Hi, a lot of our customers run a 24 V UPS in a small server rack or under a desk, and they keep asking for more run time. I'd like an external battery pack they just plug in. The UPS already charges, measures and switches. Its charger is set for sealed lead-acid, 27.3 V float. It can pull 70 A for up to two minutes, and its socket takes a two-pole 75 A battery plug, red and black. I want at least 300 Wh nominal and 250 mm of free lead.

It goes in a 19 inch EIA-310 rack, on the front posts only: 2U (88.9 mm), 450 mm opening, holes 465.1 apart across and 76.2 up, with other gear right above and below. Keep it within 310 mm deep, leads aside, and 12.5 kg, so one person can lift it in. The same pack must also stand upright on the floor and not tip at 10 degrees. People will yank the lead or shove the front and back, so allow 150 N. A short, or one dead battery, mustn't cook the wiring. No finger may reach live metal, and the case has to be V-0. A technician should be able to renew the batteries with hand tools.

We'll make about 10,000 a year. Aim for 110 dollars to build, batteries included, with tooling paid back within three years. We're an ordinary electrical equipment firm: we assemble, crimp and test in house, and can buy from machine shops, casters, sheet metal and press shops, printers, extruders, moulders, die cutters and the usual component distributors.

**Design reasoning**

**What the UPS and the rack settle**

The UPS does the charging, metering and switching, so the pack needs only batteries, protection, wire and a box. At 24 V, 300 Wh is 12.5 Ah. The load cases are 70 A for two minutes, a dead short, 150 N on a lead or panel, and the whole weight hanging from the front posts.

**Four blocks lying down**

With 3 mm walls and a floor raised 2 mm for its sag, a 2U case has 80.6 mm of height inside. A single string needs two blocks of over 12 Ah, and that class measures about 151 x 98 x 95 mm, too thick in every pose. The common 12 V 7 Ah block, 151 x 94 x 65, fits on its side. Four of them make two strings in parallel: 24 V x 14 Ah = 336 Wh.

Four in one row take 4 x 94 = 376 mm of the 434 inside. The other 58 mm would make two lanes boxed in between blocks, where no hand reaches the lower tabs. Two rows with the 151 mm side running front to back take 302 of the 310 mm allowed, leaving 8 for panels and tabs. So the blocks lie in two rows, back to back, with their tabs facing front and rear. That takes a body 440 wide and 270 deep, with 26 mm between the blocks and the panels' ribs for tabs, receptacles and leads. A 35 mm gap between the columns takes the minus leads, and the bay at the right takes the fuses.

**A case that opens at the tabs**

A case in 1.2 mm steel has 0.36 m² of skin at 9.4 kg/m², or 3.4 kg. With 9.2 kg of blocks that is 12.6 kg, already over the limit, and it would need lining and earthing. Flame-retardant ABS is light and insulates.

Two shells meet at mid-height, and separate front and rear panels stand in grooves between them. With the panels out, both rows of tabs are open to the hand. The panel openings run out to the parting line, so they need no side cores.

Walled cradles give each block 0.6 mm a side. In the lid, 10 mm foam pads are squeezed to 7.3 mm and hold the blocks down. If a jolt squeezes them further, ribs stop the block after 1.5 mm.

**Two strings, two fuses**

One fuse in the output would clear a short at the plug. It would not see one string feeding a dead block in the other: about 12 V across some 80 milliohms, or 150 A. Each string therefore has its own 40 A strip fuse in its plus lead, and the strings' plus sides join only behind the fuses, on a shared stud. Each fuse carries 35 A at full load. A short drives up to about 24 V / 0.055 ohm = 440 A through each.

The fuses sit in a covered tray in the front right corner, where the side wall has no vents. Branch leads are 6 mm² silicone and output leads 10 mm², good for 54 and 75 A without end. Fifteen forks moulded into the lower shell hold the leads in seats 0.2 mm narrower than the lead, so they go in by thumb and no ties are needed.

At 70 A the blocks lose 2 x 35² x 0.055 = 135 W. Over two minutes that is 16 kJ, which warms 9.2 kg of block by about 2 K. Vents are enough, and they also let out any gas.

**Hanging 11 kg from the front posts**

The weight, 108 N, acts 111 mm behind the posts. The centre of mass lies about 26 mm left of the middle, so the left ear carries some 60 N, and a rack screw there sees about 60 x 111 / 76.2 = 87 N. The ear is a 2 mm steel channel that wraps the case's side and screws into brass inserts above and below. Over both ears' webs the pack is 444.6 mm wide, inside the 450 opening.

Button heads on the ears' screws would make the pack 92.2 mm high, so the heads are countersunk flush with the legs. An M4 head is 2.5 mm deep, more than the leg, so the inserts sit 0.7 mm below their seats and leave room for the cone's tip.

Across the floor, between the rows, runs a spine, 36 mm high beside the blocks and 23 where leads cross it. The other main ribs are 12 mm, and stiffness goes with the cube of height, so even its low part is worth seven of them.

A floor as low as 2U allows, with a 25 mm spine, would sag 1.6 mm after creep and stand about 1.5 mm out of 2U. The floor therefore lies 2 mm higher, which takes 2 mm off every rib. By that alone its second moment of area would fall from about 16,100 to 11,600 mm⁴, and the sag would grow to 2.2 mm. Beside the blocks the high spine brings it to 24,600. Those stretches make some 81 % of the sag, so it comes to 0.81 x 16.1 / 24.6 + 0.19 x 16.1 / 11.6 = 0.79 of the low floor's. I reckon with the full 1.6 mm.

**Ears that become feet**

The cost aim rules out a second set of brackets for floor use. Turned outward and screwed on by two round holes in the flange, the same ears are the feet. Each is symmetrical about its middle, so one press tool makes left and right.

**A tug on the lead**

Each output lead passes through a snap-in bushing in the rear panel, which is to keep a pull off the stud and the splice inside. The bushings sit midway between two upright ribs. Each rib takes 75 N over a 70 mm span: 75 x 24.8 x 45.2 / 70 = 1,200 N·mm on about 55 mm³, or 22 MPa. I allow 24 in ABS.

**What each process asks**

- **Shells and panels:** injection moulded, since 10,000 sets a year pay for the moulds. Ribs are thin and drafted, and the lower shell's screw posts are cored from below.
- **Fuse base:** glass-filled PBT moulded round its studs, so each joint clamps metal on metal.
- **Ears:** blanked, formed with their stiffening darts, pierced, countersunk and powder coated.
- **Pads and fuse cover:** flat, so a steel-rule die cuts them from sheet and saves two moulds.
- **Bought:** blocks, fuses, studs, inserts, plug, bushings, terminals and screws.

**Live only at the end**

1. Inserts go into both shells and pads into the lid. The fuse base is screwed down, and the fuses and blocks are laid in.
2. Through the open front and back, the plus leads and each jumper's lower end are pushed on. Both strings stay open.
3. The rear panel drops in. The output leads pass out through it, and the bushings and plug housings are fitted.
4. The nuts are tightened and the fuse cover closed. The minus leads go on, then the jumpers' upper ends, which make the pack live.
5. The front panel drops in, the lid takes eight screws, and the ears go on last.

**Against the brief**

- **300 Wh:** met, 336 Wh nominal.
- **27.3 V float:** met, 13.65 V a block, where sealed lead-acid usually asks 13.5 to 13.8.
- **70 A for two minutes:** leads, plug and fuses are rated for it. The blocks' run time and the push-on tabs at 35 A are to be tested.
- **2U with gear above and below:** not shown yet, though drawn 88.2 mm high. From the seam it is 44.3 mm up to the lid's top and 43.9 down to the ears' legs, with the screw heads flush. The floor lies 42.3 below the seam, and 42.3 + 1.6 = 43.9 once it has sagged, inside the 44.45 that 2U gives each way. Above, only 0.15 mm is left for moulding scatter and the pads' push on the lid, so its rise must be worked out and the upper shell lowered to suit.
- **Rack opening and holes:** met, 444.6 mm wide in the 450 opening, with slots at 465.1 x 76.2.
- **Front posts only:** met by the ears' flanges, where 87 N bends the steel to 87 x 10.3 / 26.4 = 34 MPa, against a yield of at least 140. The inserts' hold in ABS under years of load isn't shown, and needs a sum and a creep test.
- **310 mm deep:** met, about 276 over the bushings.
- **12.5 kg:** met, 11.0 kg.
- **250 mm of lead:** met, about 300 mm free, ending in a two-pole 75 A plug.
- **Upright at 10 degrees:** met. The centre of mass is about 187 mm up and 75 mm from the nearest tipping line, so it goes at about 22 degrees.
- **150 N:** 22 MPa against 24 for a pull, and under 20 for a palm on three ribs. The margin is thin, and the bushings must grip soft silicone, so to be tested.
- **Short or dead battery:** to be tested. If one fuse opens at full load, the other carries 175 % and may open too, and then the pack drops out. Whether the UPS may lose it so is a question for the buyer.
- **Fingers:** met at the vents, whose slots are about 3 mm wide, but missed at the loose plug. Its contacts lie only 3 mm inside its nose, and a fingertip goes deeper than that into the mouth, which is 13 mm wide and 6.5 high. Before release the plug needs touch-proof housings, to be tried in the UPS's socket. The model still lacks these housings.
- **V-0 case:** met by the shells' and panels' material, if the grade bought is listed V-0 down to 1.0 mm, the thickness of the lower shell's tallest ribs at their tips.
- **Renewing batteries:** met on a bench. The pack must leave the rack and shed its ears first, and the blocks are always live, so tools must be insulated.
- **110 dollars, and tooling paid back in three years:** not costed; parts, labour and moulds must be priced before release. Common blocks, one ear for three duties, die-cut flat parts and moulded lead forks serve it.

The floor's sag when hung is also to be tested. I estimate at most 0.55 mm new and 1.6 after creep, against 3.5 mm of panel tongue in its groove and the 2.15 mm that 2U leaves under the floor.

design.py (build123d, millimetres) builds the pieces and their assembly, and ends with product, the parts list, where each made piece names the folder of its shop programs. Its other words: bodies: what moves as one, the first standing still; joins: how the copies of a body hold; order: each copy with the way it comes from, and how far; stands: false if it is held, hung or bolted down; mounted: what a wall, door or bench holds; yearly: how many are made in a year; spec: the ratings, loads, sizes and flows of such a product; tools: tool points with their payload; harnesses: wires and cables with their ends, holds and runs, cut to length. Part 1 of 2:

FILE: design.py
"""24 V external battery pack, 2U rack or tower: four sealed blocks, two strings in parallel, a fuse in each."""
from functools import cache
from math import radians, tan

from build123d import *

UP = (Align.CENTER, Align.CENTER, Align.MIN)
DOWN = (Align.CENTER, Align.CENTER, Align.MAX)
CORNER = (Align.MIN, Align.MIN, Align.MIN)
FLIP = Rot(0, 180, 0)
SIDES = (-1, 1)

# Case. Each shell is drawn from its rim, z = 0, to its outer face, z = HALF.
WIDTH, DEPTH, HALF, CORNER_R = 440, 270, 44, 28
REVEAL = 0.6  # shadow line between the rims
DRAFT, RIB_DRAFT = 3, 0.6
LEAN = tan(radians(DRAFT))
BEVEL, BEVEL_R = (9, 6), 1.5  # wide and high; its edges are rounded
WALL, INNER_BEVEL = 3, (6.5, 4)
CEILING = HALF - WALL
LIP_T, LIP_H, LIP_PLAY = 1.3, 3, 0.4
WINDOW_X, WINDOW_Z, WINDOW_R = 204.5, 35, 4.5  # half sizes of the openings for the panels
GILL_W, GILL_PITCH, GILLS, GILL_Y, GILL_Z, GILL_X = 3, 9, 12, 6.5, 12, 214  # vents in the side walls
SCREEN_X, SCREEN_LONG = -208, 24  # a fin between the left gills and the tabs nearest to them
CORNER_WELL, INNER_WELLS = (200, 115), [(-39, 68), (155, 87)]
WELLS = [(x, s * y) for x, y in [(-CORNER_WELL[0], CORNER_WELL[1]), *INNER_WELLS, CORNER_WELL] for s in SIDES]
WELL_D, SLEEVE_D = 9.5, 13.5
WELL_FLOOR, SCREW_HOLE = 3, 4.6
POST_D, PILOT_D, PILOT_DEEP, POST_CORE = 9.6, 3.4, 15, 5.2
RIB_T, RIB_H, RIB_Y, RIB_SPREAD = 1.8, 14, (0, 30, 84, CORNER_WELL[1]), 50  # floor and cradle ribs
SPINE_H, SPINE_HIGH = 25, 38  # the floor's beam from side to side, between the rows of blocks; higher beside them, where no lead crosses
FLOOR_LIFT = 2  # the lower shell's floor lies this much inside HALF and CEILING, so that it stays within 2U when it has sagged
KEEPER_LONG, KEEPER_H, KEEPER_Y = 370, 8, DEPTH / 2 - 9.6  # rib behind each panel's tongue
LEDGE_AT, LEDGE_X = 4.3, 208.5  # ledge before each tongue, along the opening and up both its ends
LEAD_IN, RAMP = (0.8, 1.2), (6, 10.5)  # wide and high: the chamfers on ledge and tongue, and the slope up to the keeper

# Rack ears, to EIA-310. Turned outward and screwed on by their round holes, they are the tower's feet.
RACK_WIDE, RACK_HOLES, RACK_RISE, RACK_SLOT = 482.6, 465.1, 76.2, (12, 7.5)  # slots for M6, 10-32 or 12-24
EAR_H = 87.8  # a 2U panel is 88.1 at most
EAR_T, EAR_R, EAR_LONG, EAR_LEG, EAR_CORNER_R = 2, 1.5, 88, 25, 2
EAR_X, EAR_Y = WIDTH / 2 + 0.3, -113  # inner face of the web, front face of the flange
EAR_OUT = RACK_WIDE / 2 - EAR_X
EAR_BEND = EAR_R + EAR_T
EAR_RELIEF = EAR_BEND + 0.8
EAR_HOLE, EAR_SINK, EAR_PITCH, EAR_MID = 5.2, 8.96, 53.5, 43  # countersunk for M4 heads
LEG_HOLE_X, FOOT_HOLE_X = -16.5, 10  # from the web's inner face
DART_R, DART_DEEP, FLANGE_DARTS, LEG_DARTS = 1.5, 2.5, 26, 41
SEAT_X, FOOT_SEAT_X, SEAT_Y = 196, -175, EAR_Y + EAR_LONG + 1  # inner and rear edges of the sunk seats
EAR_PLAY = 0.35  # under each leg, for the coat and the scatter of shells and channel; the screws spring the legs down
SEAT_Z, SEAT_LONG = (EAR_H - REVEAL) / 2 - EAR_T - EAR_PLAY, EAR_LONG + 3
FOOT_X = EAR_LEG - EAR_T + FOOT_HOLE_X - WIDTH / 2  # so that the legs and the case's end stand on one floor
EAR_SCREWS = [(s * (EAR_X + LEG_HOLE_X), EAR_Y + EAR_MID + k * EAR_PITCH / 2) for s in SIDES for k in SIDES]
INSERTS = EAR_SCREWS + [(FOOT_X, y) for x, y in EAR_SCREWS if x < 0]
INSERT_ROOT, INSERT_PILOT, INSERT_LONG = 5.68, 5.5, 5.7  # M4 heat-set insert with a knurl of 6.3
INSERT_HOLE, BOSS_D, BOSS_H = 5.6, 12, 7  # the hole is 0.7 under the knurl and runs through the boss
INSERT_DEEP = 0.7  # below the seat, clear of the ear screw's head, which is deeper than the leg
MID = EAR_H / 2  # height of the seam

# Panels. Both are drawn as the rear one, about the middle of the case.
FRONT_T, REAR_T, PANEL_DRAFT = 3.2, 2.4, 1
PANEL_PLAY, END_PLAY = 0.1, 0.4  # all round, and more at each end
PANEL_Y = DEPTH / 2 - 17  # a plane just behind the wrapped ends
TONGUE_AT, TONGUE_T, TONGUE_LAP, RETURN_T = 4.5, 2, 3.5, 2
GROOVES, GROOVE_PITCH, GROOVE_W, GROOVE_LONG = 9, 6.9, 4.8, 371
GROOVE_DEEP, GROOVE_DRAFT = 0.8, 33  # a quarter of the wall
VENT, VENT_PITCH, VENT_ROWS, VENT_DRAFT = (2.9, 6.4), (5.15, 8.7), 7, 2
VENT_FIELDS = ((90.1, 43), (-194.5, 2))  # middle, columns
LAND_X, LAND, LAND_PROUD = -113.5, (146, 67), 0.6  # flat for the rating label
BUSH_X, BUSH_Z = -31, 10.2
BRACES, FRONT_BRACE_T, REAR_BRACE_T, BRACE_H, BRACE_PITCH = 19, 1.4, 1.7, 14, 4 * VENT_PITCH[0]
BUSH_HOLE, BUSH_FLATS, BUSH_HEAD, BUSH_HEAD_T, BUSH_TAIL, BUSH_BORE = 12, 10.8, 15, 6.4, 9.6, 6.8
BUSH_GRIP, BUSH_WALL = 2.5, 2.2  # from head to barb, and the panel there

# Batteries: 12 V 7 Ah blocks on their sides, back to back in two rows. The tabs face the panels' openings
BLOCK_L, BLOCK_W, BLOCK_H, BLOCK_PLAY = 151, 94, 65, 0.6
COLUMNS, FACE_Y = (-126, 60), RIB_T / 2 + BLOCK_PLAY + BLOCK_W
HEADROOM, LID_PLAY = 1.5, 0.6  # the upper shell's ribs stop a block's case; its cradles are wider, so that they find the blocks
CRADLE_Z = (BLOCK_H - REVEAL) / 2
TAB_W, TAB_T, TAB_LONG = 6.35, 0.8, 11  # F2 push-on tab
TAB_X, TAB_OUT, TAB_Z = -66, 5.2, 22.5
CLIP_AT, CLIP_GRIP, CLIP_LONG, SLEEVE_LONG, HOOD = 3.5, 8, 17, 23, 4.5
SLEEVE_BORE = 5.8  # takes the lead's insulation
RELIEF, RELIEF_X = (56, 14), -52  # the ribs are cut back where the receptacles slide on
PAD, PAD_T, PAD_R, PAD_Y = (90, 30), 10, 3, 50
PAD_RIBS, PAD_RIB_PITCH, PAD_RIB_H = 8, 4, 1.5  # a land of close, low ribs for each pad

# Fuse block: a covered tray in the blind front corner. It holds only the plus pole
BASE_X, BASE_Y = 196, -66  # the middle stud
BASE, BASE_MID, BASE_H, BASE_T, BASE_R = (42, 84), -9, 25, 2, 5  # its outline at the rim
FUSE_PITCH, FUSE_T = 30, 0.7  # strip fuse 30, M5 studs
STUD_D, STUD_LONG, STUD_HEX, STUD_BODY, COLLAR_D, COLLAR_T, COLLAR_Z, STUD_BOSS = 5, 12, 8, 6, 11, 1.5, 10, 13
STUDS = [(0, -FUSE_PITCH, COLLAR_Z), (0, 0, COLLAR_Z), (0, FUSE_PITCH, COLLAR_Z + FUSE_T)]  # front string, output, rear string
BASE_SCREWS, COVER_SCREWS = ([(x, s * FUSE_PITCH / 2) for s in SIDES] for x in (-12, -21.5))
COVER_T, COVER_HOLE, COVER_PILOT, COVER_POST = 1, 3.2, 2.4, 6.5
CONE_T = 1.2  # conical washer
BRANCH_LUG = dict(palm=11, thick=1.7, reach=19, tube=5.5, bore=3.8, barrel=8)
OUTPUT_LUG = dict(palm=11, thick=2, reach=20.5, tube=6.8, bore=4.8, barrel=9)

# Leads and plug
AMPS = 70  # at the plug; each string gives half
BRANCH_WIRE, OUTPUT_WIRE = "6 mm2 silicone", "10 mm2 silicone"  # fine-stranded; they bear 54 and 75 A without end
BRANCH_D, OUTPUT_D = 5.5, 6.5
SPLICE_Y, BOOT_END, BOOT_D = 12, 46, 12.6  # the minus leads' splice, and the shrink sleeve that runs on over two of them
POLE, POLE_LONG, POLE_NOSE, CONTACT_AT = 15.9, 48, 14.5, 8  # 75 A single-pole housing
PLUG_AT, PLUG_LEAD = (180, 320), 320  # the leads reach across the back of a UPS that stands next in the rack

# Forks on the lower shell's ribs hold each lead in a seat of its own
LEAD_Z, DIP_Z = MID - 12, MID - 20  # the leads lie under the seam; the rear jumper dips under the black output lead
FORK_OVER, FORK_PRONG, FORK_PITCH, FORK_FLARE = 8, 3.5, 9, (0.8, 2)  # the tips stand over the seat's middle
FORK_GRIP, FORK_BARB = 0.2, 0.2  # a seat is narrower than its lead, and each side of its throat stands in further
LEFT_X, RIGHT_X = (x + RIB_SPREAD for x in COLUMNS)
INNER_Y, GAP_X, BAY_FORKS = 103.5, -27, {"corner": (170, RIB_Y[2]), "bay": (153, RIB_Y[1])}
OUTER_Y = INNER_Y + FORK_PITCH
LOOP_X, LOOP_Y = -20, 109  # a fork before each jumper's loop; the front one stands in, so that the panel slides down clear of the loop
STAY_W, STAY_H, STAY_Y = 18, 35, DEPTH / 2 + LAND_PROUD - BRACE_H - RIB_T / 2 - 0.3  # fins behind the panels' braces
ROWS = (("front", -1), ("rear", 1))
FORKS = {  # the seat's middle, its turn from the y axis, the lead's diameter
    **{f"{row} minus fork": ((LEFT_X, s * INNER_Y, LEAD_Z), 90, BRANCH_D) for row, s in ROWS},
    **{f"{row} jumper fork": ((LEFT_X, s * OUTER_Y, LEAD_Z), 90, BRANCH_D) for row, s in ROWS},
    "front loop fork": ((LOOP_X, -LOOP_Y, LEAD_Z), 90, BRANCH_D), "rear loop fork": ((LOOP_X, OUTER_Y, DIP_Z), 90, BRANCH_D),
    "front plus fork": ((RIGHT_X, -INNER_Y, LEAD_Z), 90, BRANCH_D), "rear plus fork": ((RIGHT_X, OUTER_Y, LEAD_Z), 90, BRANCH_D),
    "gap fork": ((GAP_X, -RIB_Y[1], LEAD_Z), 0, BRANCH_D), "splice fork": ((GAP_X, RIB_Y[1], LEAD_Z), 0, BOOT_D),
    "rear output fork": ((RIGHT_X, INNER_Y, LEAD_Z), 90, OUTPUT_D),
    **{f"{where} output fork": ((x, y, LEAD_Z), 0, OUTPUT_D) for where, (x, y) in BAY_FORKS.items()},
    **{f"{where} plus fork": ((x + FORK_PITCH, y, LEAD_Z), 0, BRANCH_D) for where, (x, y) in BAY_FORKS.items()},
}


@cache
def form(inset=0, height=HALF, bevel=None, blend=BEVEL_R):
    """Half of the case as a solid, `inset` under its skin."""
    with BuildPart() as body:
        with BuildSketch():
            RectangleRounded(WIDTH - 2 * inset, DEPTH - 2 * inset, CORNER_R - inset)
        extrude(amount=height, taper=DRAFT)
        if bevel:
            top = body.faces().sort_by(Axis.Z)[-1]
            chamfer(top.edges(), *bevel, reference=top)
        if bevel and blend:
            fillet([edge for edge in body.edges() if edge.center().Z > 1 and edge.bounding_box().size.Z < 0.01], blend)
    return body.part


@cache
def both_halves(inset, height=HALF, bevel=None):
    with BuildPart() as body:
        add(form(inset, height, bevel, blend=0))
        mirror(about=Plane.XY)
    return body.part


def peg(d, height):
    """A drafted boss or core pin that hangs from z = 0, where it is d across."""
    with BuildPart() as body:
        Cone(d / 2 - height * tan(radians(RIB_DRAFT)), d / 2, height, align=DOWN)
    return body.part


def blade(x, y, height):
    """A drafted rib or pocket that hangs from z = 0, where it is x by y."""
    with BuildPart() as body:
        with BuildSketch():
            Rectangle(x, y)
        extrude(amount=-height, taper=RIB_DRAFT)
    return body.part


def window(grow=0, taper=0, shorter=0):
    """A panel's outline, drawn out through the rear wall; its ends lean with the case."""
    x, z = WINDOW_X + grow - shorter, WINDOW_Z + grow
    with BuildPart() as body:
        with BuildSketch(Plane.XZ.offset(-PANEL_Y)) as outline:
            Polygon((x, 0), (x - z * LEAN, z), (z * LEAN - x, z), (-x, 0), (z * LEAN - x, -z), (x - z * LEAN, -z), align=None)
            fillet([v for v in outline.vertices() if abs(v.Y) > 1], WINDOW_R + grow)
        extrude(amount=PANEL_Y - DEPTH / 2 - WALL, taper=taper)
    return body.part


def seats(grow=0):
    """Where the ears' legs lie. The left seat is wider, for the feet."""
    with BuildSketch() as outline:
        for x, side in ((SEAT_X - grow, Align.MIN), (FOOT_SEAT_X + grow, Align.MAX)):
            with Locations((x, SEAT_Y + grow)):
                RectangleRounded(WIDTH / 4, SEAT_LONG + 2 * grow, 2 + grow, align=(side, Align.MAX))
    return outline.sketch


@cache
def sunk(upper):
    """All that is sunk into a shell from outside: gills, seats, insert holes and wells."""
    with BuildPart() as hollows:
        with Locations([(s * (GILL_X + 5), GILL_Y + k * GILL_PITCH, HALF) for s in SIDES for k in range(GILLS)]):
            add(blade(10, GILL_W, HALF - GILL_Z))
        add(form(WALL, CEILING - INNER_BEVEL[1] - BEVEL_R), mode=Mode.SUBTRACT)  # the gills' steel shuts off on the wall's own drafted face
        with BuildSketch(Plane.XY.offset(SEAT_Z)):
            add(seats())
        extrude(amount=HALF - SEAT_Z)
        with Locations([(x, y, SEAT_Z) for x, y in INSERTS]):
            Cylinder(INSERT_HOLE / 2, BOSS_H, align=DOWN)
        with Locations([(x, y, HALF) for x, y in WELLS]):
            add(peg(WELL_D, HALF - WELL_FLOOR) if upper else peg(POST_CORE, HALF - PILOT_DEEP))
    return hollows.part


def framing(upper):
    """Crossed ribs with a walled cradle for each block, the panels' keepers, and pads and bosses under the seats."""
    bed = CRADLE_Z + upper * HEADROOM
    wall_x, wall_y = (size + BLOCK_PLAY + upper * LID_PLAY + RIB_T / 2 for size in (BLOCK_L / 2, FACE_Y))
    with BuildPart() as ribs:
        with Locations([(0, y, CEILING) for y in sorted({s * y for y in RIB_Y for s in SIDES})]):
            add(blade(WIDTH, RIB_T, RIB_H))
        with Locations([(x + s * RIB_SPREAD, 0, CEILING) for x in COLUMNS for s in SIDES]):
            add(blade(RIB_T, 2 * KEEPER_Y, RIB_H))
        with Locations([(x, 0, CEILING) for x, y in INNER_WELLS]):
            add(blade(RIB_T, 2 * RIB_Y[-1], RIB_H))
        with Locations([(0, s * KEEPER_Y, CEILING) for s in SIDES]):
            add(blade(KEEPER_LONG, RIB_T, KEEPER_H))
        with BuildSketch(Plane.YZ):  # ramps lead a tongue that leans inward into its groove
            with Locations((KEEPER_Y + RIB_T, WINDOW_Z + 1)):
                Polygon((0, 0), (-RAMP[0], -RAMP[1]), (0, -RAMP[1]), align=None)
            mirror(about=Plane.YZ)
        extrude(amount=KEEPER_LONG / 2 + 1, both=True, mode=Mode.SUBTRACT)
        with Locations([Pos(x, 0, bed - RIB_H) * FLIP for x in COLUMNS]):
            add(blade(2 * wall_x, 2 * wall_y, RIB_H), mode=Mode.SUBTRACT)
        with Locations([(x + s * wall_x, 0, CEILING) for x in COLUMNS for s in SIDES]):
            add(blade(RIB_T, 2 * wall_y + RIB_T, RIB_H))
        with Locations([(x, s * wall_y, CEILING) for x in COLUMNS for s in SIDES]):
            add(blade(2 * wall_x + RIB_T, RIB_T, RIB_H))
        with Locations([Pos(x + RELIEF_X, s * (FACE_Y - 1 + RELIEF[1] / 2), bed - RIB_H) * FLIP for x in COLUMNS for s in SIDES]):
            add(blade(*RELIEF, RIB_H), mode=Mode.SUBTRACT)
        with Locations((SCREEN_X, RIB_Y[2] + SCREEN_LONG / 2, CEILING)):
            add(blade(RIB_T, SCREEN_LONG, CEILING - GILL_Z))
        if upper:
            with Locations([(x, s * PAD_Y, CEILING) for x in COLUMNS for s in SIDES]), GridLocations(0, PAD_RIB_PITCH, 1, PAD_RIBS):
                add(blade(2 * RIB_SPREAD, RIB_T, PAD_RIB_H))
        else:
            with Locations((0, 0, CEILING)):
                add(blade(WIDTH, RIB_T, SPINE_H))
                Box(WIDTH, DEPTH, FLOOR_LIFT, align=DOWN)  # the raised floor's inside
            with Locations([(x, 0, CEILING) for x in COLUMNS]):
                add(blade(BLOCK_L, RIB_T, SPINE_HIGH))
        with BuildSketch(Plane.XY.offset(CEILING)):
            add(seats(WALL))
        extrude(amount=SEAT_Z - HALF)
        with Locations([(x, y, SEAT_Z) for x, y in INSERTS]):
            add(peg(BOSS_D, BOSS_H))
        with Locations([Pos(x, y, SEAT_Z - BOSS_H - RIB_H) * FLIP for x, y in INSERTS]):  # no rib bridges an insert's hole
            add(peg(BOSS_D - 3, RIB_H), mode=Mode.SUBTRACT)
        add(form(WALL / 2, HALF - WALL / 2, BEVEL), mode=Mode.INTERSECT)
    return ribs.part


def ledges():
    """With the keepers they make a groove for each tongue; their upright ends hold a panel from leaning out."""
    wide, high = LEAD_IN
    with BuildPart() as frames:
        with Locations((0, 0, CEILING)):
            add(blade(2 * LEDGE_X, DEPTH, HALF))
        add(form(LEDGE_AT), mode=Mode.SUBTRACT)
        with BuildPart(mode=Mode.SUBTRACT):  # lead-in along the opening's straight edge
            add(form(LEDGE_AT - 1.5 * wide, WINDOW_Z - REVEAL / 2 + 1.5 * high, (2 * wide, 2 * high), blend=0))
            Box(2 * (WINDOW_X - WINDOW_Z * LEAN - WINDOW_R), DEPTH, 2 * HALF, mode=Mode.INTERSECT)
    return frames.part


@cache
def bare_shell():
    with BuildPart() as shell:
        add(form(bevel=BEVEL))
        with BuildPart(mode=Mode.SUBTRACT):
            add(form(WALL, CEILING, INNER_BEVEL))
            add(ledges(), mode=Mode.SUBTRACT)
        with Locations((0, 0, -REVEAL / 2)), PolarLocations(0, 2):
            add(window(), mode=Mode.SUBTRACT)
    return shell.part


def make_upper_shell():
    with BuildPart() as shell:
        add(bare_shell())
        add(form(WALL - LIP_T - LIP_PLAY, LIP_H - REVEAL + LIP_PLAY), mode=Mode.SUBTRACT)  # rebate, clear of the lip so that the posts seat
        add(framing(True))
        with Locations([(x, y, CEILING) for x, y in WELLS]):
            add(peg(SLEEVE_D, CEILING))
        add(sunk(True), mode=Mode.SUBTRACT)
        with Locations(WELLS):
            Cylinder(SCREW_HOLE / 2, WELL_FLOOR, align=UP, mode=Mode.SUBTRACT)
    return shell.part


def forks():
    """A thumb presses each lead through a flared throat into a round seat. The throat's low barbs strip off the core."""
    wide, high = FORK_FLARE
    places = [(Location((x, y, LOWER_Z - z), turn), d) for (x, y, z), turn, d in FORKS.values()]
    with BuildPart() as prongs:
        for place, d in places:
            foot = CEILING - place.position.Z
            with Locations(place * Pos(0, 0, foot)):
                add(blade(d + 2 * FORK_PRONG, RIB_T, foot + FORK_OVER))
        for place, d in places:
            throat = (d - FORK_GRIP) / 2 - FORK_BARB
            with BuildSketch(place * Rot(-90, 0, 0)):
                Polygon((0, 0), (throat, 0), (throat, FORK_OVER - high), (throat + wide, FORK_OVER), (0, FORK_OVER), align=None)
                mirror(about=Plane.YZ)
                Circle(throat + FORK_BARB)
            extrude(amount=RIB_T, both=True, mode=Mode.SUBTRACT)
    return prongs.part


def make_lower_shell():
    with BuildPart() as shell:
        add(bare_shell())
        with BuildSketch():  # lip
            for inset, mode in ((WALL - LIP_T, Mode.ADD), (WALL, Mode.SUBTRACT)):
                RectangleRounded(WIDTH - 2 * inset, DEPTH - 2 * inset, CORNER_R - inset, mode=mode)
            Rectangle(2 * WINDOW_X + 1, DEPTH, mode=Mode.SUBTRACT)
        extrude(amount=-LIP_H)
        add(framing(False))
        add(forks())
        with Locations([(x, s * STAY_Y, CEILING) for x in (LEFT_X, RIGHT_X) for s in SIDES]):  # stays hold an open panel from leaning in
            add(blade(STAY_W, RIB_T, STAY_H))
        with Locations([(x, s * (STAY_Y - FORK_PRONG / 2), CEILING) for x in (LEFT_X, RIGHT_X) for s in SIDES]):  # webs stiffen them, and tie in the outer forks
            add(blade(RIB_T, FORK_PRONG, STAY_H))
        with Locations([(x, y, CEILING) for x, y in WELLS]):
            add(peg(POST_D, CEILING + REVEAL))
        with Locations([(BASE_X + x, BASE_Y + y, CEILING) for x, y in BASE_SCREWS]):  # posts for the fuse base
            add(peg(POST_D - 1, RIB_H))
        add(sunk(False), mode=Mode.SUBTRACT)  # the underside
        with Locations((0, 0, HALF)):
            Box(2 * WIDTH, 2 * DEPTH, FLOOR_LIFT, align=DOWN, mode=Mode.SUBTRACT)
        with Locations([Pos(x, y, -REVEAL) * FLIP for x, y in WELLS]):
            add(peg(PILOT_D, PILOT_DEEP + REVEAL), mode=Mode.SUBTRACT)
        with Locations([Pos(BASE_X + x, BASE_Y + y, CEILING - RIB_H) * FLIP for x, y in BASE_SCREWS]):
            add(peg(PILOT_D, RIB_H - FLOOR_LIFT + 0.8), mode=Mode.SUBTRACT)
        mirror(about=Plane.XY, mode=Mode.REPLACE)
    return shell.part


@cache
def panel_outside(front):
    """A panel's face as a solid: grooved in front, with a flat land behind."""
    with BuildPart() as face:
        add(window(-PANEL_PLAY, PANEL_DRAFT, END_PLAY))
        add(both_halves(0), mode=Mode.INTERSECT)
        if front:
            with BuildPart(mode=Mode.SUBTRACT):
                for z in [(k - GROOVES // 2) * GROOVE_PITCH for k in range(GROOVES)]:
                    with BuildSketch(Plane.XZ.offset(abs(z) * LEAN - DEPTH / 2 - 0.2)):
                        with Locations((0, z)):
                            Rectangle(GROOVE_LONG, GROOVE_W)
                    extrude(amount=GROOVE_DEEP + 0.5, taper=GROOVE_DRAFT)
                add(both_halves(GROOVE_DEEP), mode=Mode.SUBTRACT)
        else:
            with BuildSketch(Plane.XZ.offset(-PANEL_Y)):
                with Locations((LAND_X, 0)):
                    RectangleRounded(*LAND, 1)
            extrude(amount=PANEL_Y - DEPTH / 2 - LAND_PROUD)
    return face.part


def tongue_face():
    """All behind the outer face of the tongue, whose upper and lower tips have a lead-in."""
    wide, high = LEAD_IN
    return both_halves(TONGUE_AT, WINDOW_Z + TONGUE_LAP + high, (2 * wide, 2 * high))


def panel(front):
    with BuildPart() as body:
        add(window(TONGUE_LAP))  # tongue all round, behind the shells' walls
        add(tongue_face(), mode=Mode.INTERSECT)
        add(panel_outside(front))
        add(both_halves(TONGUE_AT + TONGUE_T), mode=Mode.SUBTRACT)
        with BuildPart(mode=Mode.SUBTRACT):
            add(window(-RETURN_T, PANEL_DRAFT, END_PLAY))
            add(both_halves(FRONT_T if front else REAR_T), mode=Mode.INTERSECT)
    return body.part


def braces(thick, within):
    """Upright ribs take a hand's push and a pull on the leads. At the rear they stand behind the vents' bars."""
    with BuildPart() as ribs:
        with Locations(Pos(0, DEPTH / 2 + LAND_PROUD, 0) * Rot(-90, 0, 0)), GridLocations(BRACE_PITCH, 0, BRACES, 1):
            add(blade(thick, 2 * (WINDOW_Z - RETURN_T), BRACE_H))
        add(within, mode=Mode.INTERSECT)
    return ribs.part


def make_front_panel():
    with BuildPart() as body:
        add(panel(True))
        add(braces(FRONT_BRACE_T, both_halves(FRONT_T - 1)))
    return body.part


def vent():
    """It widens inward from the panel's face, y = 0."""
    with BuildPart() as pin:
        with BuildSketch(Plane.XZ):
            Rectangle(*VENT)
        extrude(amount=2 * REAR_T, taper=-VENT_DRAFT)
    return pin.part


def make_rear_panel():
    with BuildPart() as body:
        add(panel(False))
        with BuildSketch(Plane.XZ.offset(-PANEL_Y)):  # the land is cored from behind
            with Locations((LAND_X, 0)):
                Rectangle(LAND[0] - 2 * REAR_T, LAND[1] - 2 * REAR_T)
        extrude(amount=PANEL_Y - DEPTH / 2 - LAND_PROUD + REAR_T, mode=Mode.SUBTRACT)
        with BuildPart(mode=Mode.SUBTRACT):  # thinned for the bushings' barbs
            with Locations((BUSH_X, DEPTH / 2, 0)):
                Box(BRACE_PITCH, 4 * REAR_T, 2 * BUSH_Z + BUSH_HEAD)
            add(both_halves(BUSH_WALL), mode=Mode.INTERSECT)
        add(braces(REAR_BRACE_T, panel_outside(False)))
        rows = [(k - VENT_ROWS // 2) * VENT_PITCH[1] for k in range(VENT_ROWS)]
        for x, columns in VENT_FIELDS:
            with Locations([(x, DEPTH / 2 - abs(z) * LEAN + 0.3, z) for z in rows]), GridLocations(VENT_PITCH[0], 0, columns, 1):
                add(vent(), mode=Mode.SUBTRACT)
        with BuildSketch(Plane.XZ.offset(-PANEL_Y)):
            with BuildSketch(mode=Mode.PRIVATE) as hole:
                Circle(BUSH_HOLE / 2)
                Rectangle(BUSH_HOLE, BUSH_FLATS, mode=Mode.INTERSECT)
            with Locations([(BUSH_X, s * BUSH_Z) for s in SIDES]):
                add(hole.sketch)
        extrude(amount=PANEL_Y - DEPTH / 2 - WALL, mode=Mode.SUBTRACT)
    return body.part


def dart(r):
    """A round bar across a bend whose outer corner is the z axis and whose inside is +x, +y."""
    with BuildPart() as bar:
        with Locations(Rot(0, 0, 45) * Pos(DART_DEEP - DART_R, 0, 0) * Rot(90, 0, 0)):
            Cylinder(r, 16)
        if r > DART_R:
            with Locations((EAR_R, EAR_R, -r)):
                Box(16, 16, 2 * r, align=CORNER, mode=Mode.INTERSECT)
    return bar.part


def make_rack_ear():
    """The right ear: x = 0 is the web's inner face, y = 0 the flange's front face."""
    with BuildPart() as ear:
        with BuildSketch(Plane.XZ.offset(-EAR_RELIEF)):  # web and legs
            with Locations((EAR_T - 2 * EAR_LEG, 0)):
                RectangleRounded(4 * EAR_LEG, EAR_H, EAR_BEND)
                RectangleRounded(4 * EAR_LEG - 2 * EAR_T, EAR_H - 2 * EAR_T, EAR_R, mode=Mode.SUBTRACT)
        extrude(amount=EAR_RELIEF - EAR_LONG)
        with BuildSketch():
            with Locations((EAR_T - EAR_LEG, EAR_RELIEF)):
                RectangleRounded(2 * EAR_LEG, EAR_LONG - EAR_RELIEF, EAR_CORNER_R, align=CORNER[:2])
        extrude(amount=EAR_H, both=True, mode=Mode.INTERSECT)
        with BuildSketch():  # the bend to the flange, between two reliefs
            RectangleRounded(EAR_LEG, EAR_LEG, EAR_BEND, align=CORNER[:2])
            with Locations((EAR_T, EAR_T)):
                RectangleRounded(EAR_LEG, EAR_LEG, EAR_R, align=CORNER[:2], mode=Mode.SUBTRACT)
            Rectangle(EAR_RELIEF, EAR_RELIEF, align=CORNER[:2], mode=Mode.INTERSECT)
        extrude(amount=EAR_H / 2 - EAR_RELIEF, both=True)
        with BuildSketch(Plane.XZ):  # flange
            with Locations((EAR_RELIEF, 0)):
                RectangleRounded(EAR_OUT - EAR_RELIEF, EAR_H, EAR_R, align=(Align.MIN, Align.CENTER))
            with Locations((RACK_HOLES / 2 - EAR_X, 0)), GridLocations(0, RACK_RISE, 1, 2):
                SlotOverall(*RACK_SLOT, mode=Mode.SUBTRACT)
            with Locations((FOOT_HOLE_X, 0)), GridLocations(0, EAR_PITCH, 1, 2):
                Circle(EAR_HOLE / 2, mode=Mode.SUBTRACT)
        extrude(amount=-EAR_T)
        with Locations((LEG_HOLE_X, EAR_MID)), GridLocations(0, EAR_PITCH, 1, 2):
            Cylinder(EAR_HOLE / 2, 2 * EAR_H, mode=Mode.SUBTRACT)
        with Locations(sink_places()):
            Cone(EAR_SINK / 2 - EAR_T, EAR_SINK / 2, EAR_T, align=DOWN, mode=Mode.SUBTRACT)
        with Locations(dart_places()):  # stiffening darts, two in each bend
            add(dart(DART_R + EAR_T))
            add(dart(DART_R), mode=Mode.SUBTRACT)
    return ear.part


def sink_places():
    """On the legs' outer faces, and on the flange's rear face, where the screws go in when the ear is a foot."""
    legs = [Pos(LEG_HOLE_X, EAR_MID + k * EAR_PITCH / 2, 0) * Rot(0, turn, 0) * Pos(0, 0, EAR_H / 2) for turn in (0, 180) for k in SIDES]
    return legs + [Pos(FOOT_HOLE_X, EAR_T, k * EAR_PITCH / 2) * Rot(-90, 0, 0) for k in SIDES]


def dart_places():
    legs = [Plane((EAR_T, EAR_MID + k * LEG_DARTS / 2, s * EAR_H / 2), x_dir=(-1, 0, 0), z_dir=(0, -s, 0)).location for s in SIDES for k in SIDES]
    return legs + [Pos(0, 0, s * FLANGE_DARTS / 2) for s in SIDES]


def tray(inset=0):
    """The fuse base as a solid, `inset` under its skin."""
    with BuildPart() as body:
        with BuildSketch(Plane.XY.offset(BASE_H)):
            with Locations((BASE_MID, 0)):
                RectangleRounded(BASE[0] - 2 * inset, BASE[1] - 2 * inset, BASE_R - inset)
        extrude(amount=inset - BASE_H, taper=DRAFT)
    return body.part


def post_cores():
    with BuildPart() as cores:
        with Locations([Pos(x, y, 0) * FLIP for x, y in COVER_SCREWS]):
            add(peg(COVER_POST / 2, BASE_H / 2))
    return cores.part


def make_fuse_base():
    """Moulded round its three studs. The two fuses share the middle one, the rear fuse lying on the front one."""
    with BuildPart() as base:
        add(tray())
        add(tray(BASE_T), mode=Mode.SUBTRACT)
        for (x, y, z), d in zip(STUDS, (BRANCH_D, OUTPUT_D, BRANCH_D)):
            with Locations(Pos(x, y, BASE_T) * FLIP):
                add(peg(STUD_BOSS, z - COLLAR_T - BASE_T))
            with Locations((BASE_MID - BASE[0] / 2 + BASE_T, y, BASE_H)):  # a notch for the lead
                add(blade(3 * BASE_T, d + 1, BASE_H - z - FUSE_T), mode=Mode.SUBTRACT)
        with Locations(STUDS):
            add(make_stud(), mode=Mode.SUBTRACT)
        with Locations([Pos(x, y, BASE_T) * FLIP for x, y in COVER_SCREWS]):
            add(peg(COVER_POST, BASE_H - BASE_T))
        with Locations([(x, y, BASE_H) for x, y in COVER_SCREWS]):
            add(peg(COVER_PILOT, BASE_H / 2 - BASE_T), mode=Mode.SUBTRACT)
        add(post_cores(), mode=Mode.SUBTRACT)
        with Locations(BASE_SCREWS):
            Cylinder(SCREW_HOLE / 2, BASE_T, align=UP, mode=Mode.SUBTRACT)
    return base.part


def make_fuse_cover():
    with BuildPart() as cover:
        with BuildSketch():
            RectangleRounded(*BASE, BASE_R)
            with Locations([(x - BASE_MID, y) for x, y in COVER_SCREWS]):
                Circle(COVER_HOLE / 2, mode=Mode.SUBTRACT)
        extrude(amount=COVER_T)
    return cover.part


def make_pad():
    """Soft foam, stuck to its land in the upper shell and drawn at its free thickness; the block squeezes it by 27 %."""
    with BuildPart() as pad:
        with BuildSketch():
            RectangleRounded(*PAD, PAD_R)
        extrude(amount=PAD_T)
    return pad.part


# Bought parts
def make_battery():
    """Lying on its side: the lid's face is y = 0."""
    with BuildPart() as block:
        with BuildSketch(Plane.XZ):
            RectangleRounded(BLOCK_L, BLOCK_H, 2.5)
        extrude(amount=-BLOCK_W)
        with BuildSketch(Plane.XZ.offset(-10)):  # seam of the lid
            Rectangle(BLOCK_L, BLOCK_H)
            RectangleRounded(BLOCK_L - 1, BLOCK_H - 1, 2, mode=Mode.SUBTRACT)
        extrude(amount=-1, mode=Mode.SUBTRACT)
        with BuildSketch(Plane.XZ):  # cover over the six valves
            RectangleRounded(BLOCK_L - 12, 20, 3)
        extrude(amount=-0.5, mode=Mode.SUBTRACT)
    return block.part


def make_battery_tab():
    with BuildPart() as tab:
        Box(TAB_T, TAB_OUT, TAB_W, align=(Align.MIN, Align.MAX, Align.CENTER))
        with Locations((0, -TAB_OUT)):
            Box(TAB_LONG, TAB_T, TAB_W, align=(Align.MIN, Align.CENTER, Align.CENTER))
    return tab.part


def clip_body(grow, hood=0):
    with BuildPart() as body:
        with BuildSketch(Plane.YZ.offset(-hood)):
            RectangleRounded(2.4 + 2 * grow, TAB_W + 1.2 + 2 * grow, 0.6 + grow)
        extrude(amount=hood + CLIP_GRIP + 1)
        with BuildSketch(Plane.YZ.offset(CLIP_GRIP + 0.5 - grow)):
            Circle(SLEEVE_BORE / 2 + grow)
        extrude(amount=(SLEEVE_LONG if grow else CLIP_LONG) - CLIP_GRIP - 0.5 + grow)
    return body.part


def make_receptacle():
    with BuildPart() as clip:
        add(clip_body(0))
        with BuildSketch(Plane.YZ):  # the rolled edges pinch the tab
            Rectangle(TAB_T - 0.04, TAB_W)
        extrude(amount=CLIP_GRIP, mode=Mode.SUBTRACT)
        with BuildSketch(Plane.YZ.offset(CLIP_LONG)):
            Circle(1.8)
        extrude(amount=-7, mode=Mode.SUBTRACT)
    return clip.part


def make_receptacle_sleeve():
    with BuildPart() as sleeve:
        add(clip_body(0.8, HOOD))
        add(clip_body(0, HOOD), mode=Mode.SUBTRACT)
        Box(HOOD, TAB_OUT, TAB_W + 1.2, align=(Align.MAX, Align.MIN, Align.CENTER), mode=Mode.SUBTRACT)  # the hood covers the tab's root
        with BuildSketch(Plane.YZ.offset(CLIP_LONG)):
            Circle(SLEEVE_BORE / 2)
        extrude(amount=SLEEVE_LONG, mode=Mode.SUBTRACT)
    return sleeve.part


def make_fuse_strip():
    with BuildPart() as strip:
        with BuildSketch():
            RectangleRounded(12, FUSE_PITCH + 11, 3)
            with GridLocations(9, 0, 2, 1):  # the neck that melts
                Rectangle(6, 8, mode=Mode.SUBTRACT)
            with GridLocations(0, FUSE_PITCH, 1, 2):
                Circle(2.7, mode=Mode.SUBTRACT)
        extrude(amount=FUSE_T)
    return strip.part


def make_fuse_body():
    with BuildPart() as body:
        with BuildSketch(Plane.XY.offset(-1.6)):
            RectangleRounded(13, 16, 1)
        extrude(amount=8)
        add(make_fuse_strip(), mode=Mode.SUBTRACT)
    return body.part


def make_lug(palm, thick, reach, tube, bore, barrel):
    with BuildPart() as lug:
        with BuildSketch():
            Circle(palm / 2)
            Rectangle(palm / 2, palm, align=(Align.MIN, Align.CENTER))
            Circle(STUD_D / 2 + 0.15, mode=Mode.SUBTRACT)
        extrude(amount=thick)
        for x, wide, high in ((palm / 2, palm, thick), (reach - barrel, tube, tube)):
            with BuildSketch(Plane.YZ.offset(x)):
                RectangleRounded(wide, high, 0.45 * high, align=(Align.CENTER, Align.MIN))
        loft()
        with Locations(Location((reach, 0, tube / 2), (0, 90, 0))):
            Cylinder(tube / 2, barrel, align=DOWN)
            Cylinder(bore / 2, barrel, align=DOWN, mode=Mode.SUBTRACT)
    return lug.part


def make_bushing():
    """Its hinged halves close round the lead. The head seats on z = 0; the barbed end snaps through the panel."""
    with BuildPart() as bush:
        Cylinder(BUSH_HOLE / 2 - 0.1, BUSH_GRIP, align=DOWN)
        with Locations((0, 0, -BUSH_TAIL)):
            Cone(BUSH_HOLE / 2 - 0.9, BUSH_HOLE / 2 + 0.5, BUSH_TAIL - BUSH_GRIP, align=UP)
        Box(2 * BUSH_HOLE, BUSH_FLATS - 0.2, 2 * BUSH_TAIL, mode=Mode.INTERSECT)
        Cylinder(BUSH_HEAD / 2, BUSH_HEAD_T, align=UP)
        fillet(bush.faces().sort_by(Axis.Z)[-1].edges(), 1.2)
        Cylinder(BUSH_BORE / 2, 4 * BUSH_TAIL, mode=Mode.SUBTRACT)
        with Locations((0, 0, -BUSH_TAIL / 2)):  # ridge that bites the lead
            Cylinder(BUSH_BORE / 2, 2)
            Cylinder(OUTPUT_D / 2 - 0.3, 2, mode=Mode.SUBTRACT)
        Box(2 * BUSH_HOLE, 0.3, BUSH_TAIL, align=DOWN, mode=Mode.SUBTRACT)  # split between the halves
        with Locations((0, 0, BUSH_HEAD_T)), GridLocations(BUSH_BORE - 1, 0, 2, 1):  # seams of the wedge in the head
            Box(0.4, BUSH_HEAD, 1.5, align=(Align.CENTER, Align.MIN, Align.MAX), mode=Mode.SUBTRACT)
    return bush.part


def make_plug_housing():
    """The lead enters at y = 0. A hood above and a tongue below take the like housing, turned over."""
    with BuildPart() as pole:
        with BuildSketch(Plane.XZ):
            Rectangle(POLE, POLE)
            for x, mode in ((POLE / 2, Mode.ADD), (-POLE / 2, Mode.SUBTRACT)):  # dovetail and its groove
                Polygon((x, -2), (x + 1.2, -2.8), (x + 1.2, 2.8), (x, 2), align=None, mode=mode)
        extrude(amount=POLE_NOSE - POLE_LONG)
        with Locations((0, POLE_LONG - POLE_NOSE, 0)):
            Box(POLE, POLE_NOSE, POLE / 2, align=(Align.CENTER, Align.MIN, Align.MIN))
            Box(POLE - 3, POLE_NOSE, POLE / 2 - 1.5, align=(Align.CENTER, Align.MIN, Align.MIN), mode=Mode.SUBTRACT)
            Box(POLE - 3.4, POLE_NOSE, POLE / 2 - 1.7, align=(Align.CENTER, Align.MIN, Align.MAX))
        with BuildSketch(Plane.XZ):
            Rectangle(9, 9)
        extrude(amount=1.5 - POLE_LONG, mode=Mode.SUBTRACT)
        with Locations((0, 27, -3.75)):  # holds the spring's root
            Box(9, 4, 1.5)
        with Locations((0, 27, -4.5)):
            Box(7.57, 4, 0.47, align=UP, mode=Mode.SUBTRACT)
    return pole.part


def make_plug_contact():
    with BuildPart() as contact:
        with BuildSketch(Plane.XZ.offset(-CONTACT_AT)):
            Circle(4.5)
        extrude(amount=-16)
        with BuildSketch(Plane.XZ.offset(-CONTACT_AT)):
            Circle(2.4)
        extrude(amount=-13, mode=Mode.SUBTRACT)
        with BuildSketch(Plane.YZ):  # blade, with the hump that latches
            Polygon((24, -2), (45, -2), (45, -1), (42, 0.6), (39, 0), (24, 0), align=None)
        extrude(amount=3.8, both=True)
    return contact.part


def make_plug_spring():
    with BuildPart() as leaf:
        with BuildSketch(Plane.YZ):
            Polygon((25, -4.5), (30, -4.5), (43, -2.5), (43, -2), (30, -4), (25, -4), align=None)
        extrude(amount=3.8, both=True)
    return leaf.part


def make_tapping_screw(d, length):
    with BuildPart() as screw:
        Cylinder(0.95 * d, 0.83 * d, align=UP)
        fillet(screw.faces().sort_by(Axis.Z)[-1].edges(), 0.35 * d)
        Cylinder(d / 2, length - 0.8 * d, align=DOWN)
        with Locations((0, 0, -length)):
            Cone(0.1 * d, d / 2, 0.8 * d, align=UP)
        with Locations((0, 0, 0.3 * d)), PolarLocations(0, 2, angular_range=180):
            Box(d, 0.22 * d, d, align=UP, mode=Mode.SUBTRACT)
    return screw.part


def make_ear_screw():
    """Countersunk: the head's face is z = 0."""
    with BuildPart() as screw:
        with BuildSketch(Plane.XZ):
            Polygon((0, 0), (0, -8), (2, -8), (2, 2 - EAR_SINK / 2), (4, 4 - EAR_SINK / 2), (4, 0), align=None)
        revolve()
        with BuildSketch():
            RegularPolygon(1.25, 6, major_radius=False)
        extrude(amount=-1.6, mode=Mode.SUBTRACT)
    return screw.part


def make_insert():
    with BuildPart() as insert:
        Cylinder(INSERT_PILOT / 2, INSERT_LONG, align=DOWN)
        Cylinder(INSERT_ROOT / 2, INSERT_LONG - 1, align=DOWN)  # drawn to the root of its knurl, whose teeth melt into the hole's wall
        Cylinder(2, INSERT_LONG, align=DOWN, mode=Mode.SUBTRACT)
    return insert.part


def make_stud():
    """The joint is clamped against the collar's face, z = 0, so no plastic lies in it."""
    with BuildPart() as stud:
        Cylinder(STUD_D / 2, STUD_LONG, align=UP)
        chamfer(stud.faces().sort_by(Axis.Z)[-1].edges(), 0.6)
        Cylinder(COLLAR_D / 2, COLLAR_T, align=DOWN)
        Cylinder(STUD_HEX / 2 - 1, COLLAR_T + STUD_BODY, align=DOWN)
        with BuildSketch(Plane.XY.offset(-COLLAR_T - STUD_BODY)):  # the hexagon holds against turning, the neck over it against pulling
            RegularPolygon(STUD_HEX / 2, 6, major_radius=False)
        extrude(amount=STUD_BODY - 2)
    return stud.part


def make_conical_washer():
    """Drawn as the nut presses it, flat; free, it is 1.55 high."""
    with BuildPart() as washer:
        Cylinder(COLLAR_D / 2, CONE_T, align=UP)
        Cylinder(STUD_D / 2 + 0.15, CONE_T, align=UP, mode=Mode.SUBTRACT)
    return washer.part


def make_nut():
    with BuildPart() as nut:
        with BuildSketch():
            RegularPolygon(4, 6, major_radius=False)
            Circle(STUD_D / 2, mode=Mode.SUBTRACT)
        extrude(amount=4.7)
    return nut.part

# Places in the product
UPPER_Z, LOWER_Z = MID + REVEAL / 2, MID - REVEAL / 2
BASE_AT = Pos(BASE_X, BASE_Y, LOWER_Z - CEILING + RIB_H)
FUSES = [BASE_AT * Pos(0, y / 2, z) for x, y, z in STUDS[::2]]
LUGS = [BASE_AT * Pos(stud) * Pos(0, 0, fuses * FUSE_T) * Rot(0, 0, 180) for stud, fuses in zip(STUDS, (1, 2, 1))]
STACKS = [place * Pos(0, 0, lug["thick"]) for place, lug in zip(LUGS, (BRANCH_LUG, OUTPUT_LUG, BRANCH_LUG))]
BLOCKS = [Pos(x, 0, MID) * Rot(turn, 0, 0) * Pos(0, -FACE_Y, 0) for turn in (0, 180) for x in COLUMNS]  # front string, rear string
TABS = [block * Pos(TAB_X, 0, z) for block in BLOCKS for z in (TAB_Z, -TAB_Z)]  # plus, minus
CLIPS = [tab * Pos(CLIP_AT, -TAB_OUT, 0) for tab in TABS]
BUSHES = [Pos(BUSH_X, DEPTH / 2 - BUSH_Z * LEAN, MID + s * BUSH_Z) * Rot(s * DRAFT - 90, 0, 0) for s in (1, -1)]
POLES = [Pos(*PLUG_AT, POLE / 2) * Rot(0, 0, -90) * Pos(-k * POLE, 0, 0) for k in (0, 1)]

if __name__ == "__main__":
    ear, pad, battery, tab = make_rack_ear(), make_pad(), make_battery(), make_battery_tab()
    clip, sleeve, bushing = make_receptacle(), make_receptacle_sleeve(), make_bushing()
    branch_lug, fuse_strip, fuse_body = make_lug(**BRANCH_LUG), make_fuse_strip(), make_fuse_body()
    housing, contact, leaf = make_plug_housing(), make_plug_contact(), make_plug_spring()
    case_screw, base_screw = make_tapping_screw(4.2, 16), make_tapping_screw(4.2, 13)
    cover_screw, ear_screw = make_tapping_screw(2.9, 9.5), make_ear_screw()
    insert, stud, washer, nut = make_insert(), make_stud(), make_conical_washer(), make_nut()
    assembly = Compound(children=[
        Pos(0, 0, LOWER_Z) * make_lower_shell(),  # Lower shell-1
        Pos(0, 0, UPPER_Z) * make_upper_shell(),  # Upper shell-1
        Pos(0, 0, MID) * Rot(0, 0, 180) * make_front_panel(),  # Front panel-1
        Pos(0, 0, MID) * make_rear_panel(),  # Rear panel-1
        Pos(EAR_X, EAR_Y, MID) * ear,  # Rack ear-1
        Pos(-EAR_X, EAR_Y, MID) * FLIP * ear,  # Rack ear-2
        *[Pos(x, y, LOWER_Z - SEAT_Z + INSERT_DEEP) * FLIP * insert for x, y in INSERTS],  # Insert
        *[Pos(x, y, UPPER_Z + SEAT_Z - INSERT_DEEP) * insert for x, y in INSERTS],  # Insert
        *[Pos(x, y, MID - EAR_H / 2) * FLIP * ear_screw for x, y in EAR_SCREWS],  # Ear screw
        *[Pos(x, y, MID + EAR_H / 2) * ear_screw for x, y in EAR_SCREWS],  # Ear screw
        *[Pos(x, y, UPPER_Z + WELL_FLOOR) * case_screw for x, y in WELLS],  # Case screw
        *[place * battery for place in BLOCKS],  # Battery
        *[place * tab for place in TABS[::2]],  # Plus tab
        *[place * tab for place in TABS[1::2]],  # Minus tab
        *[place * clip for place in CLIPS],  # Receptacle
        *[place * sleeve for place in CLIPS],  # Receptacle sleeve
        *[Pos(x, s * PAD_Y, UPPER_Z + CEILING - PAD_RIB_H - PAD_T) * pad for s in SIDES for x in COLUMNS],  # Pad
        BASE_AT * make_fuse_base(),  # Fuse base-1
        *[BASE_AT * Pos(x, y, BASE_T) * base_screw for x, y in BASE_SCREWS],  # Base screw
        *[BASE_AT * Pos(at) * stud for at in STUDS],  # Stud
        *[place * fuse_strip for place in FUSES],  # Fuse strip
        *[place * fuse_body for place in FUSES],  # Fuse body
        *[place * branch_lug for place in LUGS[::2]],  # Branch lug
        LUGS[1] * make_lug(**OUTPUT_LUG),  # Output lug-1
        *[place * washer for place in STACKS],  # Conical washer
        *[place * Pos(0, 0, CONE_T) * nut for place in STACKS],  # Nut
        BASE_AT * Pos(BASE_MID, 0, BASE_H) * make_fuse_cover(),  # Fuse cover-1
        *[BASE_AT * Pos(x, y, BASE_H + COVER_T) * cover_screw for x, y in COVER_SCREWS],  # Cover screw
        *[place * bushing for place in BUSHES],  # Strain relief bushing
        POLES[0] * housing,  # Red plug housing-1
        POLES[0] * contact,  # Red plug contact-1
        POLES[0] * leaf,  # Red plug spring-1
        POLES[1] * housing,  # Black plug housing-1
        POLES[1] * contact,  # Black plug contact-1
        POLES[1] * leaf,  # Black plug spring-1
    ])


def copies(name, *span):
    """copies("Nut", 3) is Nut-1 to Nut-3; copies("Nut", 4, 6) is Nut-4 to Nut-6."""
    return [f"{name}-{k}" for k in range(span[0] if span[1:] else 1, span[-1] + 1)]


def put(names, way=(0, 0, 1), travel=100):
    return {"put": names, "from": list(way), "travel": travel}


def push_on(k, way):
    """A hand brings receptacle k from `way` and slides it onto its tab."""
    return {"put": [f"Receptacle-{k}", f"Receptacle sleeve-{k}"], "path": [[14, 0, 0], way]}


def terminal(by, on, drawn, place, **more):
    """Crimped on its lead, which leaves `place` along x."""
    return {"by": by, "on": on, "drawn": drawn, "after": drawn, "at": place.position, "out": place.x_axis.direction, **more}


TAB_NAMES = [f"{pole} tab-{k}" for k in range(1, 5) for pole in ("Plus", "Minus")]
TAB_ENDS = [f"B{k} {pole}" for k in range(1, 5) for pole in ("plus", "minus")]
ENDS = {
    **{end: terminal("spade 6.3", tab, clip, place * Pos(SLEEVE_LONG, 0, 0))
       for end, tab, clip, place in zip(TAB_ENDS, TAB_NAMES, copies("Receptacle", 8), CLIPS)},
    **{end: terminal("ring M5", stud, name, place * Pos(lug["reach"], 0, lug["tube"] / 2)) for (end, name, lug), stud, place in zip(
        (("front fuse", "Branch lug-1", BRANCH_LUG), ("both fuses", "Output lug-1", OUTPUT_LUG), ("rear fuse", "Branch lug-2", BRANCH_LUG)), copies("Stud", 3), LUGS)},
    **{end: terminal("Powerpole PP75 1", f"{colour} plug housing-1", f"{colour} plug contact-1", place * Location((0, CONTACT_AT, 0), -90),
                     amps=75, mm2=10, fitted_in_place=True, keyed="a red and a black housing, dovetailed into one plug that goes in one way")
       for end, colour, place in zip(("plug plus", "plug minus"), ("Red", "Black"), POLES)},
    "splice": {"by": "splice", "at": [GAP_X, SPLICE_Y, LEAD_Z], "along": [0, 1, 0]},  # a parallel crimp for 16 to 25 mm2 takes 6 + 6 + 10
}
HOLDS = {
    **{name: {"by": "Lower shell-1", "at": at, "along": [1, 0, 0] if turn else [0, 1, 0]} for name, (at, turn, d) in FORKS.items()},
    **{name: {"by": bush, "at": (place * Pos(0, 0, -BUSH_TAIL / 2)).position, "along": place.z_axis.direction, "after": bush}
       for name, bush, place in zip(("upper bushing", "lower bushing"), copies("Strain relief bushing", 2), BUSHES)},
    "sleeve end": {"at": [GAP_X, BOOT_END, LEAD_Z], "along": [0, 1, 0]},
}


def harness(name, after, runs, *wires):
    """It takes the ends and holds that its runs name. A wire is net, from, to, size, colour, amps."""
    stops = [stop for run in runs for stop in (run["via"] if "via" in run else run)]
    ends, holds = ({key: value for key, value in table.items() if key in stops} for table in (ENDS, HOLDS))
    return {"name": name, "after": after, "ends": ends, "holds": holds, "runs": runs,
            "wires": [[net, f"{start}.1", f"{end}.1", f"{size} {colour}", amps] for net, start, end, size, colour, amps in wires]}


HARNESSES = [
    harness("Front plus lead", "Receptacle-3", [["B2 plus", 100, "front plus fork", 68, "front fuse"]],
            ("FRONT+24V", "B2 plus", "front fuse", BRANCH_WIRE, "red", AMPS / 2)),
    harness("Rear plus lead", "Receptacle-7", [["B4 plus", 94, "rear plus fork", 89, "corner plus fork", 58, "bay plus fork", 85, [151, -17, LEAD_Z], "rear fuse"]],
            ("REAR+24V", "B4 plus", "rear fuse", BRANCH_WIRE, "red", AMPS / 2)),
    harness("Front jumper", "Receptacle-4", [["B1 plus", 103, "front jumper fork", 56.5, "front loop fork", 128, [5, -LOOP_Y, 51.8], [30, -LOOP_Y, 61.8], [43, -LOOP_Y, 39.8], "B2 minus"]],
            ("FRONT+12V", "B1 plus", "B2 minus", BRANCH_WIRE, "blue", AMPS / 2)),
    harness("Rear jumper", "Receptacle-5", [["B3 plus", 94, "rear jumper fork", 57, "rear loop fork", 118, [26, OUTER_Y, 29.8], [46, 110, 47.8], "B4 minus"]],
            ("REAR+12V", "B3 plus", "B4 minus", BRANCH_WIRE, "blue", AMPS / 2)),
    harness("Output plus lead", "Output lug-1", [
        ["both fuses", 120, [143, -41, LEAD_Z], "bay output fork", 58, "corner output fork", 76, "rear output fork", 163, [-8, INNER_Y, 51.8], "upper bushing"],
        ["upper bushing", PLUG_LEAD, [-15, 180, 47.8], [15, 240, 25.8], "plug plus"]],
        ("+24V", "both fuses", "plug plus", OUTPUT_WIRE, "red", AMPS)),
    harness("Minus leads", "Output lug-1", [
        ["B1 minus", 93, "front minus fork", 106, "gap fork", RIB_Y[1] + SPLICE_Y, "splice"],
        {"via": ["splice", RIB_Y[1] - SPLICE_Y, "splice fork", BOOT_END - RIB_Y[1], "sleeve end"], "cover": "shrink"},
        ["B3 minus", 100, "rear minus fork", 93, [GAP_X, RIB_Y[2], DIP_Z], "sleeve end"],
        ["sleeve end", 85, "lower bushing"],
        ["lower bushing", PLUG_LEAD, [-20, 185, 33.8], [10, 260, 21.8], "plug minus"]],
        ("0V", "splice", "plug minus", OUTPUT_WIRE, "black", AMPS), *[("0V", end, "splice", BRANCH_WIRE, "black", AMPS / 2) for end in ("B1 minus", "B3 minus")]),
]

BATTERY = "sealed lead-acid battery 12 V 7 Ah, 151 x 65 x 94, F2 tabs"
RECEPTACLE = "fully insulated push-on receptacle 6.35 x 0.8, 4-6 mm2"
FUSE = "strip fuse 40 A 32 V, M5 at 30"
PLUG = "two-pole battery plug 75 A"
FROM_FRONT, FROM_BACK, FROM_ABOVE = [0, -50, 25], [0, 50, 25], [0, 0, 40]
CASE = {"material": "ABS V0", "finish": "#38383a plastic"}

product = {
    "name": "24 V external battery pack, 2U rack or tower",
    "yearly": 10000,
    "pieces": {
        "Lower shell": {"folder": "lower_shell", **CASE},
        "Upper shell": {"folder": "upper_shell", **CASE},
        "Front panel": {"folder": "front_panel", **CASE},
        "Rear panel": {"folder": "rear_panel", **CASE},
        "Rack ear": {"folder": "rack_ear", "material": "steel DC01", "finish": "#333333 paint"},
        "Fuse base": {"folder": "fuse_base", "material": "PBT-GF30 V0", "finish": "black plastic"},
        "Fuse cover": {"folder": "fuse_cover", "material": "PC V0", "finish": "clear"},
        "Pad": {"folder": "pad", "material": "foam", "finish": "dark grey foam"},
        "Battery": {"bought": BATTERY, "material": "ABS", "finish": "black plastic", "grams": 2300},  # lead plates and acid in an ABS box
        **{name: {"bought": BATTERY, "material": "brass", "finish": "tin", "grams": 0.7} for name in ("Plus tab", "Minus tab")},
        "Receptacle": {"bought": RECEPTACLE, "material": "brass", "finish": "tin", "grams": 1.5},
        "Receptacle sleeve": {"bought": RECEPTACLE, "material": "PA6", "finish": "black plastic", "grams": 0.4},
        "Fuse strip": {"bought": FUSE, "material": "copper", "finish": "tin", "grams": 2.5},
        "Fuse body": {"bought": FUSE, "material": "PA6-GF30 V0", "finish": "brown plastic", "grams": 2},
        "Branch lug": {"bought": "tubular cable lug 6 mm2, M5, palm 11", "material": "copper, tinned", "finish": "tin", "grams": 2.2},
        "Output lug": {"bought": "bare ring terminal 10 mm2, M5", "material": "copper, tinned", "finish": "tin", "grams": 3.6},
        "Strain relief bushing": {"bought": "round-headed nylon strain relief for one 8 AWG lead, hole 12 x 10.8", "material": "pa6", "finish": "black plastic", "grams": 1.4},
        "Red plug housing": {"bought": PLUG, "material": "PC V0", "finish": "red plastic", "grams": 8},
        "Black plug housing": {"bought": PLUG, "material": "PC V0", "finish": "black plastic", "grams": 8},
        **{f"{pole} plug contact": {"bought": PLUG, "material": "copper", "finish": "silver", "grams": 9} for pole in ("Red", "Black")},
        **{f"{pole} plug spring": {"bought": PLUG, "material": "stainless spring steel 301", "finish": "stainless steel", "grams": 0.5} for pole in ("Red", "Black")},
        "Insert": {"bought": "brass heat-set insert M4 x 5.7, knurl 6.3, for a 5.6 hole", "material": "brass", "finish": "brass", "grams": 0.8,
                   "threads": [{"male": False, "d": 4, "pitch": 0.7, "from": [0, 0, 0], "to": [0, 0, -INSERT_LONG]}]},
        "Ear screw": {"bought": "ISO10642 M4x8", "finish": "blackened steel"},
        "Case screw": {"bought": "TAPPING 4.2x16", "finish": "blackened steel"},
        "Base screw": {"bought": "TAPPING 4.2x13"},
        "Cover screw": {"bought": "TAPPING 2.9x9.5"},
